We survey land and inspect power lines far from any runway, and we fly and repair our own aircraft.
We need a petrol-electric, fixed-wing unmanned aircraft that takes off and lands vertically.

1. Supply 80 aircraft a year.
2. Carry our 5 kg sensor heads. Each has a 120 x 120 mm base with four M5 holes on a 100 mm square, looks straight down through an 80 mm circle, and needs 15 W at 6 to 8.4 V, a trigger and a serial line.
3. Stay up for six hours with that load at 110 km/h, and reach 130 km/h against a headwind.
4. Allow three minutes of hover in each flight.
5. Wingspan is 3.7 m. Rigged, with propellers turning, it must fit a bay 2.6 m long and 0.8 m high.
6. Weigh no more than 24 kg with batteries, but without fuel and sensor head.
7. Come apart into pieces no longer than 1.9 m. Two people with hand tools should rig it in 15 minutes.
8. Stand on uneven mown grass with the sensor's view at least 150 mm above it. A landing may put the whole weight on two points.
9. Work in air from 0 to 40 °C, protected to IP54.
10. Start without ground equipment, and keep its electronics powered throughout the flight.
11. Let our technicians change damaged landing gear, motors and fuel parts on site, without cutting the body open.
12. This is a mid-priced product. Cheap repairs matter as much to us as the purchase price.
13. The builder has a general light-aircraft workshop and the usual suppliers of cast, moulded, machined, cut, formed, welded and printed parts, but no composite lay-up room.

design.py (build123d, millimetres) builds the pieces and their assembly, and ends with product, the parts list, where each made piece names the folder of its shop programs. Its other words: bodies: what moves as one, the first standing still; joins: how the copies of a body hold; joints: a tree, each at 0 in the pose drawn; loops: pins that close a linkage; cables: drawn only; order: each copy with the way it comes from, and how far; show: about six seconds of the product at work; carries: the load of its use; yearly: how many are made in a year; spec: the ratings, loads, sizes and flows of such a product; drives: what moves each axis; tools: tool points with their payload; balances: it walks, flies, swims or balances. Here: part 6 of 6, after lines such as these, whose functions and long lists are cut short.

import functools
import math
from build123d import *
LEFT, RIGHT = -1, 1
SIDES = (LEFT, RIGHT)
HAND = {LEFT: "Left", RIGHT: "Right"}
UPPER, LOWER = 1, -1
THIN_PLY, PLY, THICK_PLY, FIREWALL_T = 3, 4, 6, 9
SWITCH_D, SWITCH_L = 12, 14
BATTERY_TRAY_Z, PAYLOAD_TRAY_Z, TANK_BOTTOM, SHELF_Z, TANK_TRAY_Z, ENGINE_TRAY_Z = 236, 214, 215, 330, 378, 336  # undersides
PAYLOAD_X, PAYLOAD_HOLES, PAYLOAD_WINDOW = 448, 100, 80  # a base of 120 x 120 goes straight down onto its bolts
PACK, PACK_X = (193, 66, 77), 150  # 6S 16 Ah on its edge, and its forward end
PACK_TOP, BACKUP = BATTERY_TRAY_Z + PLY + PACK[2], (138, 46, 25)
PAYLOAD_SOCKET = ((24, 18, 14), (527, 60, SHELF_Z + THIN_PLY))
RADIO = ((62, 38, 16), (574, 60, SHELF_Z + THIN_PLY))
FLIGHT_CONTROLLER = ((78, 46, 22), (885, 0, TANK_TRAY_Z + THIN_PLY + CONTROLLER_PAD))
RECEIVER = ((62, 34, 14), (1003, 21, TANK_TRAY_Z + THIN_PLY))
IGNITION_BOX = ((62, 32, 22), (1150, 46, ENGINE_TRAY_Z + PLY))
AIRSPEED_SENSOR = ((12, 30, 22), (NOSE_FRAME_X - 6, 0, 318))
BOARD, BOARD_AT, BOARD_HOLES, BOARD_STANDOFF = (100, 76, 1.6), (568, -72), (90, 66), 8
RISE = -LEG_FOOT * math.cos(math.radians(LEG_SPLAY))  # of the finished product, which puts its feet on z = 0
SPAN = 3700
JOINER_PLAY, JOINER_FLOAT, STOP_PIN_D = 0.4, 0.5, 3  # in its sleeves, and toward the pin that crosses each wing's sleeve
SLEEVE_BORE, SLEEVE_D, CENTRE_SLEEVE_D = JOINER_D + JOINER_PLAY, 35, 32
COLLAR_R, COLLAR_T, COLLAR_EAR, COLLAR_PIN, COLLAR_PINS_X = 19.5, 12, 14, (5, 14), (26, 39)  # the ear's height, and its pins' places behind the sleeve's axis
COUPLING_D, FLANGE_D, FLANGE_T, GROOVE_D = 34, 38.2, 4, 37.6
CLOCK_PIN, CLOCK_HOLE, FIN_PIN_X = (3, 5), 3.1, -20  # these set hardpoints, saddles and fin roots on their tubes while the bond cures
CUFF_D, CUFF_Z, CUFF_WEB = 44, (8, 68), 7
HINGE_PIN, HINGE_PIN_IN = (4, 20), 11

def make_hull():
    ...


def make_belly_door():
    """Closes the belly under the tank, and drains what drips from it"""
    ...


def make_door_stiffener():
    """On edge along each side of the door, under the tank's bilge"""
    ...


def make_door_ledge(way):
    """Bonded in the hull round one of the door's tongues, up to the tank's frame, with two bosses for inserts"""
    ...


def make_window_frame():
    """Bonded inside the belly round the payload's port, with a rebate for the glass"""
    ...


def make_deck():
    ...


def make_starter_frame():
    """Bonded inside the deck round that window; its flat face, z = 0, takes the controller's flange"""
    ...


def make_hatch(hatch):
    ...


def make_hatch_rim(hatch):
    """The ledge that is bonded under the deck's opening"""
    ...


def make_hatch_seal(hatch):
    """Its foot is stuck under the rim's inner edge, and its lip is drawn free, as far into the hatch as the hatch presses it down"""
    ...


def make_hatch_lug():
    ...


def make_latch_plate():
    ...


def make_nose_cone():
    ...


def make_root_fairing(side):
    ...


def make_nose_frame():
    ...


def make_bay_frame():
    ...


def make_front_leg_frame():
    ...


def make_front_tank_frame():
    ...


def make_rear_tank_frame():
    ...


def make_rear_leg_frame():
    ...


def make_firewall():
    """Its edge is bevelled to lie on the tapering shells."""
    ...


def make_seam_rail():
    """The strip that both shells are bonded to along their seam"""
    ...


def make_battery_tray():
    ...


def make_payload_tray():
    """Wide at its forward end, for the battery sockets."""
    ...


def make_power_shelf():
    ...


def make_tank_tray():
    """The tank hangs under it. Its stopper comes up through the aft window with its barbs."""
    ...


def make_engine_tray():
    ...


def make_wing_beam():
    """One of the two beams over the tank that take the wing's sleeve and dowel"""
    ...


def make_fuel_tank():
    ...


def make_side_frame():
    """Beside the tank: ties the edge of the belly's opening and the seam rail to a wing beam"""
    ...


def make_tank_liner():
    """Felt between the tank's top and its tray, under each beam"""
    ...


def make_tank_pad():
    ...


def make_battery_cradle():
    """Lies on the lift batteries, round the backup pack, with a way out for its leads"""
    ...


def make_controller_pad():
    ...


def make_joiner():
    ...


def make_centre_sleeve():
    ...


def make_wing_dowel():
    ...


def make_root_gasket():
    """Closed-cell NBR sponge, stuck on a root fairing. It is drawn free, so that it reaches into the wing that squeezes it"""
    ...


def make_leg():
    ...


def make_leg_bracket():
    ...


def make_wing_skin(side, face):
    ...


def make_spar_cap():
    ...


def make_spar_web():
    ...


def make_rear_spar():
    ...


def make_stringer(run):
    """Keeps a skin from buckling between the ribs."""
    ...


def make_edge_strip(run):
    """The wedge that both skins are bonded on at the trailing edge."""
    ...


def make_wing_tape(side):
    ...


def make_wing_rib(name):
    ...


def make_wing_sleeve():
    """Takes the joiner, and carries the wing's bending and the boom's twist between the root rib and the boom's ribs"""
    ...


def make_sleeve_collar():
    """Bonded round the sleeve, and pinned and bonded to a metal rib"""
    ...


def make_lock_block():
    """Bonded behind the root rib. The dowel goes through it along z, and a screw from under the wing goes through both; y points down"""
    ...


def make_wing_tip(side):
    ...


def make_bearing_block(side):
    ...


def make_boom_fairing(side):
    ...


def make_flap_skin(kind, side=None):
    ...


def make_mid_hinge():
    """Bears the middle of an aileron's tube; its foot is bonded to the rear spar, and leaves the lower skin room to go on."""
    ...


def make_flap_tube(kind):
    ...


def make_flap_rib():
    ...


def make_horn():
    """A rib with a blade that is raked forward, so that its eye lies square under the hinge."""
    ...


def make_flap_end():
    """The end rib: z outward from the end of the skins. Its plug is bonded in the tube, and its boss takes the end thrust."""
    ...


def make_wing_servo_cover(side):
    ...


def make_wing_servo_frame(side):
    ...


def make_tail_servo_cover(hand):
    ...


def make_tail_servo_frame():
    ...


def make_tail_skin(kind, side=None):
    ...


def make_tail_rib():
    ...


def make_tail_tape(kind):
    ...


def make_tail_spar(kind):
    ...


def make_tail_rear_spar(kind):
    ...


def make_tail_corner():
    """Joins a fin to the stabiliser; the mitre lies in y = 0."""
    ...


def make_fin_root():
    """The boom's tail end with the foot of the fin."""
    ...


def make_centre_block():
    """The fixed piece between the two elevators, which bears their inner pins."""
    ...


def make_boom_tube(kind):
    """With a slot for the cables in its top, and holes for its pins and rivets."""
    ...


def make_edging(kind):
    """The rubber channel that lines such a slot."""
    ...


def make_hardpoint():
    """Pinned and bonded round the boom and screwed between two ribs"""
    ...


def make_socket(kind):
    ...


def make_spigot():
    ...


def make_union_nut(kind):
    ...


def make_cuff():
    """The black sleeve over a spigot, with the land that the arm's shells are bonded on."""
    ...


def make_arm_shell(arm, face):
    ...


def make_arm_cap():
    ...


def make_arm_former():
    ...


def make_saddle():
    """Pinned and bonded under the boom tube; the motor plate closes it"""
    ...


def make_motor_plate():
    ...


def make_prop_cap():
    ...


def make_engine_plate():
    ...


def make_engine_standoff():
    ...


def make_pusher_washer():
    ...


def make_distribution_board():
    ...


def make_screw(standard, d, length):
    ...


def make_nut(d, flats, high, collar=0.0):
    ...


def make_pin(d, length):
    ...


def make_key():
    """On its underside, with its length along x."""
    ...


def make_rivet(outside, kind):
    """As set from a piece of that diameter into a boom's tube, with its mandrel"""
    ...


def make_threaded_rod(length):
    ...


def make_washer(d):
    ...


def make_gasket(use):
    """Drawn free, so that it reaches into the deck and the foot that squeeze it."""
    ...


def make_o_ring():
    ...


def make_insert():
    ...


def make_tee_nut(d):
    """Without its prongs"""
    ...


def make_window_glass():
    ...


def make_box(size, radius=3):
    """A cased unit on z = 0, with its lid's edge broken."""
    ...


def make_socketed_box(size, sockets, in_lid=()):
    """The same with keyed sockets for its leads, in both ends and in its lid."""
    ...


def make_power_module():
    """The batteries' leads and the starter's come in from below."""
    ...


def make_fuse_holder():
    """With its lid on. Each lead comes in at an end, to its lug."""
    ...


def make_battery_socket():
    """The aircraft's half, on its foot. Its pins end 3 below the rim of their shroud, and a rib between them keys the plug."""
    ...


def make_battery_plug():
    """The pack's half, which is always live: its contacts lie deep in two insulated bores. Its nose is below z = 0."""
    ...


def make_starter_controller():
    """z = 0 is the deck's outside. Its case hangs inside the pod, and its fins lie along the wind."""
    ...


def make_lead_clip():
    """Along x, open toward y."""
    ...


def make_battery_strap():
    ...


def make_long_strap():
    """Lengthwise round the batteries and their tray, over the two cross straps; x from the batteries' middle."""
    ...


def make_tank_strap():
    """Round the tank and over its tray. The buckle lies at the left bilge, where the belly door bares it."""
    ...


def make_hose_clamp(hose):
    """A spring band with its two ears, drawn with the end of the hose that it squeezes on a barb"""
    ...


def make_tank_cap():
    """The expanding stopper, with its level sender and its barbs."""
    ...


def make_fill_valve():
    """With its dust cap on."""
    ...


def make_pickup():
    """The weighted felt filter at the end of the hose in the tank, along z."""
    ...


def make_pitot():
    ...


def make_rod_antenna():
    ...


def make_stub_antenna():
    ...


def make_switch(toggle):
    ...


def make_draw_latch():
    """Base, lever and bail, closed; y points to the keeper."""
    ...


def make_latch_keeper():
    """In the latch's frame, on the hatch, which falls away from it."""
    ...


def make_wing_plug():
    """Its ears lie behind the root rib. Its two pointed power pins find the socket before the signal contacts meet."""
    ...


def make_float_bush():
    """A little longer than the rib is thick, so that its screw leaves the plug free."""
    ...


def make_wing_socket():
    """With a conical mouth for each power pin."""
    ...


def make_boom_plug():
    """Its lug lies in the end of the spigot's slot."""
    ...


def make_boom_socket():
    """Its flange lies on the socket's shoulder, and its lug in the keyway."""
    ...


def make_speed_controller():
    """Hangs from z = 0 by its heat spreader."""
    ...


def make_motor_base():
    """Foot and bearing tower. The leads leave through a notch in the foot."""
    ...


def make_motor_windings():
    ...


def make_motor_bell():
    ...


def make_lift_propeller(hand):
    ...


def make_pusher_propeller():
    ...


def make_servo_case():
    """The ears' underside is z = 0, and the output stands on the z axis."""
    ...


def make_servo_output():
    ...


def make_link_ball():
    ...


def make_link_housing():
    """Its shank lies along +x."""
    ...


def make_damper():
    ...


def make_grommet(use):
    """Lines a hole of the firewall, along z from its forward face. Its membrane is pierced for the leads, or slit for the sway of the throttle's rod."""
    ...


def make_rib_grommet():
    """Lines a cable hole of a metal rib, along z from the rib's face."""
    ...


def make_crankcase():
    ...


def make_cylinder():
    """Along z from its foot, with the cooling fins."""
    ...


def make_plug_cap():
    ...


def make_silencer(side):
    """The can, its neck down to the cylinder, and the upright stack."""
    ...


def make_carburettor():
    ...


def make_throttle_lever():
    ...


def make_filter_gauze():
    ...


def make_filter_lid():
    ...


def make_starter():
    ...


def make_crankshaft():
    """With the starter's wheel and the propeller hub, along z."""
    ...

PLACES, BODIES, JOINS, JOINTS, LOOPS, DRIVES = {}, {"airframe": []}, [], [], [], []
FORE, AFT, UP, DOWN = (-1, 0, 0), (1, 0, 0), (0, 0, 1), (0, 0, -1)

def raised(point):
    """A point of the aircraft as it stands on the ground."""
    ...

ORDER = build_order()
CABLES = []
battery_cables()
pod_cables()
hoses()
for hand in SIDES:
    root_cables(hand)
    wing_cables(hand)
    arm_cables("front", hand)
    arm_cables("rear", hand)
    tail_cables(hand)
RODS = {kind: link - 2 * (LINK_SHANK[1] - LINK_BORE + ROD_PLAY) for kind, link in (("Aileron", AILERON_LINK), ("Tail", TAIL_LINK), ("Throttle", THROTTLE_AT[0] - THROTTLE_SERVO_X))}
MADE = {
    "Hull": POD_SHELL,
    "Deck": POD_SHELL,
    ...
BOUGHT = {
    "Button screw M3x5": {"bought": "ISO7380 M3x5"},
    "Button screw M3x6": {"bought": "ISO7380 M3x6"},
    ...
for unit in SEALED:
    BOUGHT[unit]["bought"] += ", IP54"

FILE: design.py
def copies(piece, shape):
    return [Pos(0, 0, RISE) * where * shape for where in PLACES[piece]]


if __name__ == "__main__":
    assembly = Compound(children=[
        *copies("Hull", make_hull()),  # Hull
        *copies("Deck", make_deck()),  # Deck
        *copies("Front hatch", make_hatch("front")),  # Front hatch
        *copies("Front hatch rim", make_hatch_rim("front")),  # Front hatch rim
        *copies("Top hatch", make_hatch("top")),  # Top hatch
        *copies("Top hatch rim", make_hatch_rim("top")),  # Top hatch rim
        *copies("Belly door", make_belly_door()),  # Belly door
        *copies("Door stiffener", make_door_stiffener()),  # Door stiffener
        *copies("Front door ledge", make_door_ledge(-1)),  # Front door ledge
        *copies("Rear door ledge", make_door_ledge(1)),  # Rear door ledge
        *copies("Starter frame", make_starter_frame()),  # Starter frame
        *copies("Hatch lug", make_hatch_lug()),  # Hatch lug
        *copies("Latch plate", make_latch_plate()),  # Latch plate
        *copies("Nose cone", make_nose_cone()),  # Nose cone
        *copies("Window frame", make_window_frame()),  # Window frame
        *copies("Left root fairing", make_root_fairing(LEFT)),  # Left root fairing
        *copies("Right root fairing", make_root_fairing(RIGHT)),  # Right root fairing
        *copies("Nose frame", make_nose_frame()),  # Nose frame
        *copies("Bay frame", make_bay_frame()),  # Bay frame
        *copies("Front leg frame", make_front_leg_frame()),  # Front leg frame
        *copies("Front tank frame", make_front_tank_frame()),  # Front tank frame
        *copies("Rear tank frame", make_rear_tank_frame()),  # Rear tank frame
        *copies("Rear leg frame", make_rear_leg_frame()),  # Rear leg frame
        *copies("Firewall", make_firewall()),  # Firewall
        *copies("Seam rail", make_seam_rail()),  # Seam rail
        *copies("Battery tray", make_battery_tray()),  # Battery tray
        *copies("Payload tray", make_payload_tray()),  # Payload tray
        *copies("Power shelf", make_power_shelf()),  # Power shelf
        *copies("Tank tray", make_tank_tray()),  # Tank tray
        *copies("Engine tray", make_engine_tray()),  # Engine tray
        *copies("Wing beam", make_wing_beam()),  # Wing beam
        *copies("Side frame", make_side_frame()),  # Side frame
        *copies("Fuel tank", make_fuel_tank()),  # Fuel tank
        *copies("Tank pad", make_tank_pad()),  # Tank pad
        *copies("Tank liner", make_tank_liner()),  # Tank liner
        *copies("Battery cradle", make_battery_cradle()),  # Battery cradle
        *copies("Controller pad", make_controller_pad()),  # Controller pad
        *copies("Wing joiner", make_joiner()),  # Wing joiner
        *copies("Centre sleeve", make_centre_sleeve()),  # Centre sleeve
        *copies("Wing dowel", make_wing_dowel()),  # Wing dowel
        *copies("Root gasket", make_root_gasket()),  # Root gasket
        *copies("Leg", make_leg()),  # Leg
        *copies("Leg bracket", make_leg_bracket()),  # Leg bracket
        *copies("Left upper wing skin", make_wing_skin(LEFT, UPPER)),  # Left upper wing skin
        *copies("Left lower wing skin", make_wing_skin(LEFT, LOWER)),  # Left lower wing skin
        *copies("Right upper wing skin", make_wing_skin(RIGHT, UPPER)),  # Right upper wing skin
        *copies("Right lower wing skin", make_wing_skin(RIGHT, LOWER)),  # Right lower wing skin
        *copies("Spar cap", make_spar_cap()),  # Spar cap
        *copies("Spar web", make_spar_web()),  # Spar web
        *copies("Rear spar", make_rear_spar()),  # Rear spar
        *copies("Rib A", make_wing_rib("A")),  # Rib A
        *copies("Rib B", make_wing_rib("B")),  # Rib B
        *copies("Rib C", make_wing_rib("C")),  # Rib C
        *copies("Rib D", make_wing_rib("D")),  # Rib D
        *copies("Rib E", make_wing_rib("E")),  # Rib E
        *copies("Rib F", make_wing_rib("F")),  # Rib F
        *copies("Rib G", make_wing_rib("G")),  # Rib G
        *copies("Rib H", make_wing_rib("H")),  # Rib H
        *copies("Wing sleeve", make_wing_sleeve()),  # Wing sleeve
        *copies("Sleeve collar", make_sleeve_collar()),  # Sleeve collar
        *copies("Lock block", make_lock_block()),  # Lock block
        *copies("Inner stringer", make_stringer("Inner")),  # Inner stringer
        *copies("Flat stringer", make_stringer("Flat")),  # Flat stringer
        *copies("Middle stringer", make_stringer("Middle")),  # Middle stringer
        *copies("Trailing stringer", make_stringer("Trailing")),  # Trailing stringer
        *copies("Outer stringer", make_stringer("Outer")),  # Outer stringer
        *copies("Tip stringer", make_stringer("Tip")),  # Tip stringer
        *copies("Inner edge strip", make_edge_strip("Inner")),  # Inner edge strip
        *copies("Outer edge strip", make_edge_strip("Outer")),  # Outer edge strip
        *copies("Middle hinge", make_mid_hinge()),  # Middle hinge
        *copies("Left wing tip", make_wing_tip(LEFT)),  # Left wing tip
        *copies("Left bearing block", make_bearing_block(LEFT)),  # Left bearing block
        *copies("Left boom fairing", make_boom_fairing(LEFT)),  # Left boom fairing
        *copies("Left wing servo cover", make_wing_servo_cover(LEFT)),  # Left wing servo cover
        *copies("Left wing servo frame", make_wing_servo_frame(LEFT)),  # Left wing servo frame
        *copies("Right wing tip", make_wing_tip(RIGHT)),  # Right wing tip
        *copies("Right bearing block", make_bearing_block(RIGHT)),  # Right bearing block
        *copies("Right boom fairing", make_boom_fairing(RIGHT)),  # Right boom fairing
        *copies("Right wing servo cover", make_wing_servo_cover(RIGHT)),  # Right wing servo cover
        *copies("Right wing servo frame", make_wing_servo_frame(RIGHT)),  # Right wing servo frame
        *copies("Aileron skin", make_flap_skin("aileron")),  # Aileron skin
        *copies("Left aileron horn skin", make_flap_skin("aileron", LEFT)),  # Left aileron horn skin
        *copies("Right aileron horn skin", make_flap_skin("aileron", RIGHT)),  # Right aileron horn skin
        *copies("Aileron tube", make_flap_tube("aileron")),  # Aileron tube
        *copies("Elevator skin", make_flap_skin("elevator")),  # Elevator skin
        *copies("Elevator horn skin", make_flap_skin("elevator", RIGHT)),  # Elevator horn skin
        *copies("Elevator tube", make_flap_tube("elevator")),  # Elevator tube
        *copies("Rudder skin", make_flap_skin("rudder")),  # Rudder skin
        *copies("Left rudder horn skin", make_flap_skin("rudder", LEFT)),  # Left rudder horn skin
        *copies("Right rudder horn skin", make_flap_skin("rudder", RIGHT)),  # Right rudder horn skin
        *copies("Rudder tube", make_flap_tube("rudder")),  # Rudder tube
        *copies("Flap rib", make_flap_rib()),  # Flap rib
        *copies("Flap end", make_flap_end()),  # Flap end
        *copies("Horn", make_horn()),  # Horn
        *copies("Outer fin skin", make_tail_skin("fin")),  # Outer fin skin
        *copies("Left inner fin skin", make_tail_skin("fin", LEFT)),  # Left inner fin skin
        *copies("Right inner fin skin", make_tail_skin("fin", RIGHT)),  # Right inner fin skin
        *copies("Upper stabiliser skin", make_tail_skin("stab")),  # Upper stabiliser skin
        *copies("Lower stabiliser skin", make_tail_skin("stab", RIGHT)),  # Lower stabiliser skin
        *copies("Tail rib", make_tail_rib()),  # Tail rib
        *copies("Fin spar", make_tail_spar("fin")),  # Fin spar
        *copies("Fin rear spar", make_tail_rear_spar("fin")),  # Fin rear spar
        *copies("Stabiliser spar", make_tail_spar("stab")),  # Stabiliser spar
        *copies("Stabiliser rear spar", make_tail_rear_spar("stab")),  # Stabiliser rear spar
        *copies("Fin root", make_fin_root()),  # Fin root
        *copies("Tail corner", make_tail_corner()),  # Tail corner
        *copies("Centre block", make_centre_block()),  # Centre block
        *copies("Tail servo cover A", make_tail_servo_cover(1)),  # Tail servo cover A
        *copies("Tail servo cover B", make_tail_servo_cover(-1)),  # Tail servo cover B
        *copies("Tail servo frame", make_tail_servo_frame()),  # Tail servo frame
        *copies("Centre tube", make_boom_tube("centre")),  # Centre tube
        *copies("Front arm tube", make_boom_tube("front")),  # Front arm tube
        *copies("Front arm upper shell", make_arm_shell("front", UPPER)),  # Front arm upper shell
        *copies("Front arm lower shell", make_arm_shell("front", LOWER)),  # Front arm lower shell
        *copies("Rear arm tube", make_boom_tube("rear")),  # Rear arm tube
        *copies("Rear arm upper shell", make_arm_shell("rear", UPPER)),  # Rear arm upper shell
        *copies("Rear arm lower shell", make_arm_shell("rear", LOWER)),  # Rear arm lower shell
        *copies("Tail tube", make_boom_tube("tail")),  # Tail tube
        *copies("Hardpoint", make_hardpoint()),  # Hardpoint
        *copies("Wing socket", make_socket("wing")),  # Wing socket
        *copies("Tail socket", make_socket("tail")),  # Tail socket
        *copies("Spigot", make_spigot()),  # Spigot
        *copies("Wing nut ring", make_union_nut("wing")),  # Wing nut ring
        *copies("Tail nut", make_union_nut("tail")),  # Tail nut
        *copies("Cuff", make_cuff()),  # Cuff
        *copies("Arm cap", make_arm_cap()),  # Arm cap
        *copies("Arm former", make_arm_former()),  # Arm former
        *copies("Saddle", make_saddle()),  # Saddle
        *copies("Motor plate", make_motor_plate()),  # Motor plate
        *copies("Propeller cap", make_prop_cap()),  # Propeller cap
        *copies("Engine plate", make_engine_plate()),  # Engine plate
        *copies("Engine standoff", make_engine_standoff()),  # Engine standoff
        *copies("Pusher washer", make_pusher_washer()),  # Pusher washer
        *copies("Distribution board", make_distribution_board()),  # Distribution board
        *copies("Button screw M3x5", make_screw("ISO7380", 3, 5)),  # Button screw M3x5
        *copies("Button screw M3x6", make_screw("ISO7380", 3, 6)),  # Button screw M3x6
        *copies("Button screw M3x8", make_screw("ISO7380", 3, 8)),  # Button screw M3x8
        *copies("Button screw M3x10", make_screw("ISO7380", 3, 10)),  # Button screw M3x10
        *copies("Button screw M3x12", make_screw("ISO7380", 3, 12)),  # Button screw M3x12
        *copies("Button screw M4x8", make_screw("ISO7380", 4, 8)),  # Button screw M4x8
        *copies("Button screw M4x10", make_screw("ISO7380", 4, 10)),  # Button screw M4x10
        *copies("Button screw M4x12", make_screw("ISO7380", 4, 12)),  # Button screw M4x12
        *copies("Button screw M4x16", make_screw("ISO7380", 4, 16)),  # Button screw M4x16
        *copies("Button screw M5x10", make_screw("ISO7380", 5, 10)),  # Button screw M5x10
        *copies("Button screw M5x16", make_screw("ISO7380", 5, 16)),  # Button screw M5x16
        *copies("Button screw M5x20", make_screw("ISO7380", 5, 20)),  # Button screw M5x20
        *copies("Cap screw M5x40", make_screw("ISO4762", 5, 40)),  # Cap screw M5x40
        *copies("Cap screw M5x65", make_screw("ISO4762", 5, 65)),  # Cap screw M5x65
        *copies("Tapping screw 2.2x6.5", make_screw("TAPPING", 2.2, 6.5)),  # Tapping screw 2.2x6.5
        *copies("Tapping screw 2.9x9.5", make_screw("TAPPING", 2.9, 9.5)),  # Tapping screw 2.9x9.5
        *copies("Washer M5", make_washer(5)),  # Washer M5
        *copies("Washer M6", make_washer(6)),  # Washer M6
        *copies("Nut M3", make_nut(3, 5.5, 2.4)),  # Nut M3
        *copies("Lock nut M3", make_nut(3, 5.5, 2.4, 1.6)),  # Lock nut M3
        *copies("Lock nut M5", make_nut(5, 8, 4.7, 1.5)),  # Lock nut M5
        *copies("Lock nut M6", make_nut(6, 10, 5.2, 1.8)),  # Lock nut M6
        *copies("Thin nut M6", make_nut(6, 10, 3)),  # Thin nut M6
        *copies("O-ring", make_o_ring()),  # O-ring
        *copies("Insert M4", make_insert()),  # Insert M4
        *copies("Hinge pin", make_pin(*HINGE_PIN)),  # Hinge pin
        *copies("Clocking pin", make_pin(*CLOCK_PIN)),  # Clocking pin
        *copies("Collar pin", make_pin(*COLLAR_PIN)),  # Collar pin
        *copies("Stop pin", make_pin(STOP_PIN_D, SLEEVE_D)),  # Stop pin
        *copies("Aileron rod", make_threaded_rod(RODS["Aileron"])),  # Aileron rod
        *copies("Tail rod", make_threaded_rod(RODS["Tail"])),  # Tail rod
        *copies("Throttle rod", make_threaded_rod(RODS["Throttle"])),  # Throttle rod
        *copies("Panel nut", make_nut(SWITCH_D, 14, 2)),  # Panel nut
        *copies("Coupling key", make_key()),  # Coupling key
        *copies("Front cuff rivet", make_rivet(CUFF_D, "front")),  # Front cuff rivet
        *copies("Rear cuff rivet", make_rivet(CUFF_D, "rear")),  # Rear cuff rivet
        *copies("Socket rivet", make_rivet(COUPLING_D, "centre")),  # Socket rivet
        *copies("Tail spigot rivet", make_rivet(COUPLING_D, "tail")),  # Tail spigot rivet
        *copies("Board standoff", make_nut(3, 5.5, BOARD_STANDOFF)),  # Board standoff
        *copies("Float bush", make_float_bush()),  # Float bush
        *copies("Tee nut M5", make_tee_nut(5)),  # Tee nut M5
        *copies("Tee nut M6", make_tee_nut(6)),  # Tee nut M6
        *copies("Window glass", make_window_glass()),  # Window glass
        *copies("Damper", make_damper()),  # Damper
        *copies("Throttle grommet", make_grommet("throttle")),  # Throttle grommet
        *copies("Fuel grommet", make_grommet("fuel")),  # Fuel grommet
        *copies("Cable grommet", make_grommet("cable")),  # Cable grommet
        *copies("Rib grommet", make_rib_grommet()),  # Rib grommet
        *copies("Front arm edging", make_edging("front")),  # Front arm edging
        *copies("Rear arm edging", make_edging("rear")),  # Rear arm edging
        *copies("Centre edging", make_edging("centre")),  # Centre edging
        *copies("Left wing nose tape", make_wing_tape(LEFT)),  # Left wing nose tape
        *copies("Right wing nose tape", make_wing_tape(RIGHT)),  # Right wing nose tape
        *copies("Fin nose tape", make_tail_tape("fin")),  # Fin nose tape
        *copies("Stabiliser nose tape", make_tail_tape("stab")),  # Stabiliser nose tape
        *copies("Front hatch seal", make_hatch_seal("front")),  # Front hatch seal
        *copies("Top hatch seal", make_hatch_seal("top")),  # Top hatch seal
        *copies("Antenna gasket", make_gasket("Antenna")),  # Antenna gasket
        *copies("Switch gasket", make_gasket("Switch")),  # Switch gasket
        *copies("Servo case", make_servo_case()),  # Servo case
        *copies("Servo output", make_servo_output()),  # Servo output
        *copies("Link housing", make_link_housing()),  # Link housing
        *copies("Link ball", make_link_ball()),  # Link ball
        *copies("Steel link housing", make_link_housing()),  # Steel link housing
        *copies("Steel link ball", make_link_ball()),  # Steel link ball
        *copies("Motor base", make_motor_base()),  # Motor base
        *copies("Motor windings", make_motor_windings()),  # Motor windings
        *copies("Motor bell", make_motor_bell()),  # Motor bell
        *copies("Speed controller", make_speed_controller()),  # Speed controller
        *copies("Clockwise propeller", make_lift_propeller(-1)),  # Clockwise propeller
        *copies("Anticlockwise propeller", make_lift_propeller(1)),  # Anticlockwise propeller
        *copies("Pusher propeller", make_pusher_propeller()),  # Pusher propeller
        *copies("Crankcase", make_crankcase()),  # Crankcase
        *copies("Crankshaft", make_crankshaft()),  # Crankshaft
        *copies("Cylinder", make_cylinder()),  # Cylinder
        *copies("Spark plug cap", make_plug_cap()),  # Spark plug cap
        *copies("Left silencer", make_silencer(LEFT)),  # Left silencer
        *copies("Right silencer", make_silencer(RIGHT)),  # Right silencer
        *copies("Carburettor", make_carburettor()),  # Carburettor
        *copies("Throttle lever", make_throttle_lever()),  # Throttle lever
        *copies("Filter gauze", make_filter_gauze()),  # Filter gauze
        *copies("Filter lid", make_filter_lid()),  # Filter lid
        *copies("Starter", make_starter()),  # Starter
        *copies("Ignition box", make_socketed_box(IGNITION_BOX[0], 2)),  # Ignition box
        *copies("Starter controller", make_starter_controller()),  # Starter controller
        *copies("Main fuse", make_fuse_holder()),  # Main fuse
        *copies("Power module", make_power_module()),  # Power module
        *copies("Flight controller", make_socketed_box(FLIGHT_CONTROLLER[0], 4)),  # Flight controller
        *copies("Satellite receiver", make_socketed_box(RECEIVER[0], 3)),  # Satellite receiver
        *copies("Telemetry radio", make_socketed_box(RADIO[0], 2)),  # Telemetry radio
        *copies("Airspeed sensor", make_box(AIRSPEED_SENSOR[0], 2)),  # Airspeed sensor
        *copies("Pitot tube", make_pitot()),  # Pitot tube
        *copies("Rod antenna", make_rod_antenna()),  # Rod antenna
        *copies("Satellite antenna", make_stub_antenna()),  # Satellite antenna
        *copies("Arming switch", make_switch(False)),  # Arming switch
        *copies("Ignition switch", make_switch(True)),  # Ignition switch
        *copies("Lift battery", make_box(PACK)),  # Lift battery
        *copies("Backup battery", make_box(BACKUP)),  # Backup battery
        *copies("Battery strap", make_battery_strap()),  # Battery strap
        *copies("Long strap", make_long_strap()),  # Long strap
        *copies("Tank strap", make_tank_strap()),  # Tank strap
        *copies("Tank stopper", make_tank_cap()),  # Tank stopper
        *copies("Fuel pickup", make_pickup()),  # Fuel pickup
        *copies("Fill valve", make_fill_valve()),  # Fill valve
        *copies("Filling hose clamp", make_hose_clamp("filling")),  # Filling hose clamp
        *copies("Feed hose clamp", make_hose_clamp("feed")),  # Feed hose clamp
        *copies("Vent hose clamp", make_hose_clamp("vent")),  # Vent hose clamp
        *copies("Lead clip", make_lead_clip()),  # Lead clip
        *copies("Battery socket", make_battery_socket()),  # Battery socket
        *copies("Battery plug", make_battery_plug()),  # Battery plug
        *copies("Payload socket", make_socketed_box(PAYLOAD_SOCKET[0], 1, [(0, 0)])),  # Payload socket
        *copies("Wing plug", make_wing_plug()),  # Wing plug
        *copies("Wing connector", make_wing_socket()),  # Wing connector
        *copies("Boom plug", make_boom_plug()),  # Boom plug
        *copies("Boom connector", make_boom_socket()),  # Boom connector
        *copies("Draw latch", make_draw_latch()),  # Draw latch
        *copies("Latch keeper", make_latch_keeper()),  # Latch keeper
    ])

ROTORS = [f"{arm} {HAND[side].lower()} rotor" for arm in ("front", "rear") for side in SIDES]


def surfaces(roll, pitch, yaw):
    """The six servos' angles for one command."""
    return {"left aileron servo": roll, "right aileron servo": roll, "left elevator servo": -pitch, "right elevator servo": pitch, "left rudder servo": yaw, "right rudder servo": yaw}


product = {
    "name": "Petrol-electric VTOL survey aircraft, 3.7 m span",
    "yearly": 80,
    "pieces": {**{name: {"folder": name.lower().replace(" ", "_"), **entry} for name, entry in MADE.items()}, **BOUGHT},
    "bodies": BODIES,
    "joins": JOINS,
    "joints": JOINTS,
    "loops": LOOPS,
    "drives": DRIVES,
    "tools": [{"on": "Payload tray-1", "at": raised((PAYLOAD_X, 0, PAYLOAD_TRAY_Z + PLY)), "payload_kg": 5}],
    "carries": [{"on": ["Payload tray-1"], "newtons": 49}, {"on": ["Fuel tank-1"], "newtons": 102}],
    "balances": True,
    # 44.4 V, 332 A peak: two 6S packs, each with its plug, in series through the 350 A fuse; 9 mm leads to the power module. From its fused outputs, 7 mm leads to each wing plug
    #   (175 A) and 5.5 mm leads through each coupling to a speed controller (100 A) and its lift motor (83 A peak, 5.5 mm phases); 4.5 mm leads to the starter controller (50 A),
    #   and from that three 4 mm phases to the starter (40 A). In cruise the starter generates 300 W: the controller charges all three packs, whose cells and thermistors it
    #   reads through their balance leads, and feeds 8.2 V to the board. It loses 16 W, which its fins shed at 10 K over the air in cruise.
    # 7.4 V, 40 A fused: the backup pack, 4.5 mm leads to the distribution board. Each of the seven servos (1 A, 4 A stalled) has a 5 A fuse, two contacts and two cores of its own
    #   in the grey looms. The payload's socket has a 3 A fuse, a trigger and a serial line. The ignition box (1 A, 2 A fuse) is fed through a transistor and the ignition switch,
    #   and has a return lead; its three other leads reach the spark plugs and the crank sensor.
    # 5 V, twice 2 A: the board's converters, fed through a 5 A fuse of their own from the backup pack, ahead of its main fuse; to the flight controller, and through it
    #   to the receiver, the radio, the airspeed sensor and the fuel level sender.
    # The flight controller's signals run through the board and the grey looms to servos, speed controllers, the starter controller and the payload. The arming switch is wired
    #   straight to the power module's cut-off, and takes the supply off the lift motors and the starter; the ignition switch stops the engine.
    "cables": CABLES,
    "order": ORDER,
    "show": [
        {"move": surfaces(18, 22, 22), "seconds": 0.7},
        {"move": surfaces(-18, -22, -22), "seconds": 0.9},
        {"move": {**surfaces(0, 0, 0), **dict.fromkeys(ROTORS, 360)}, "seconds": 0.8},
        {"move": dict.fromkeys(ROTORS, 1800), "seconds": 1.4, "steady": True},
        {"move": {**dict.fromkeys(ROTORS, 2880), "throttle servo": 35, "pusher": 1080, **surfaces(0, 10, 0)}, "seconds": 1.2, "steady": True},
        {"move": {"pusher": 2880, **surfaces(12, 0, 8)}, "seconds": 1.4, "steady": True},
    ],
    "spec": {"size": [2180, SPAN, 750], "grams": 24000, "volts": 44.4, "ip": 54,
             "loads": [*[{"on": f"Motor plate-{k}", "newtons": 160, "way": list(UP)} for k in range(1, len(ROTORS) + 1)], {"on": "Engine plate-1", "newtons": 155, "way": list(FORE)}]},
}
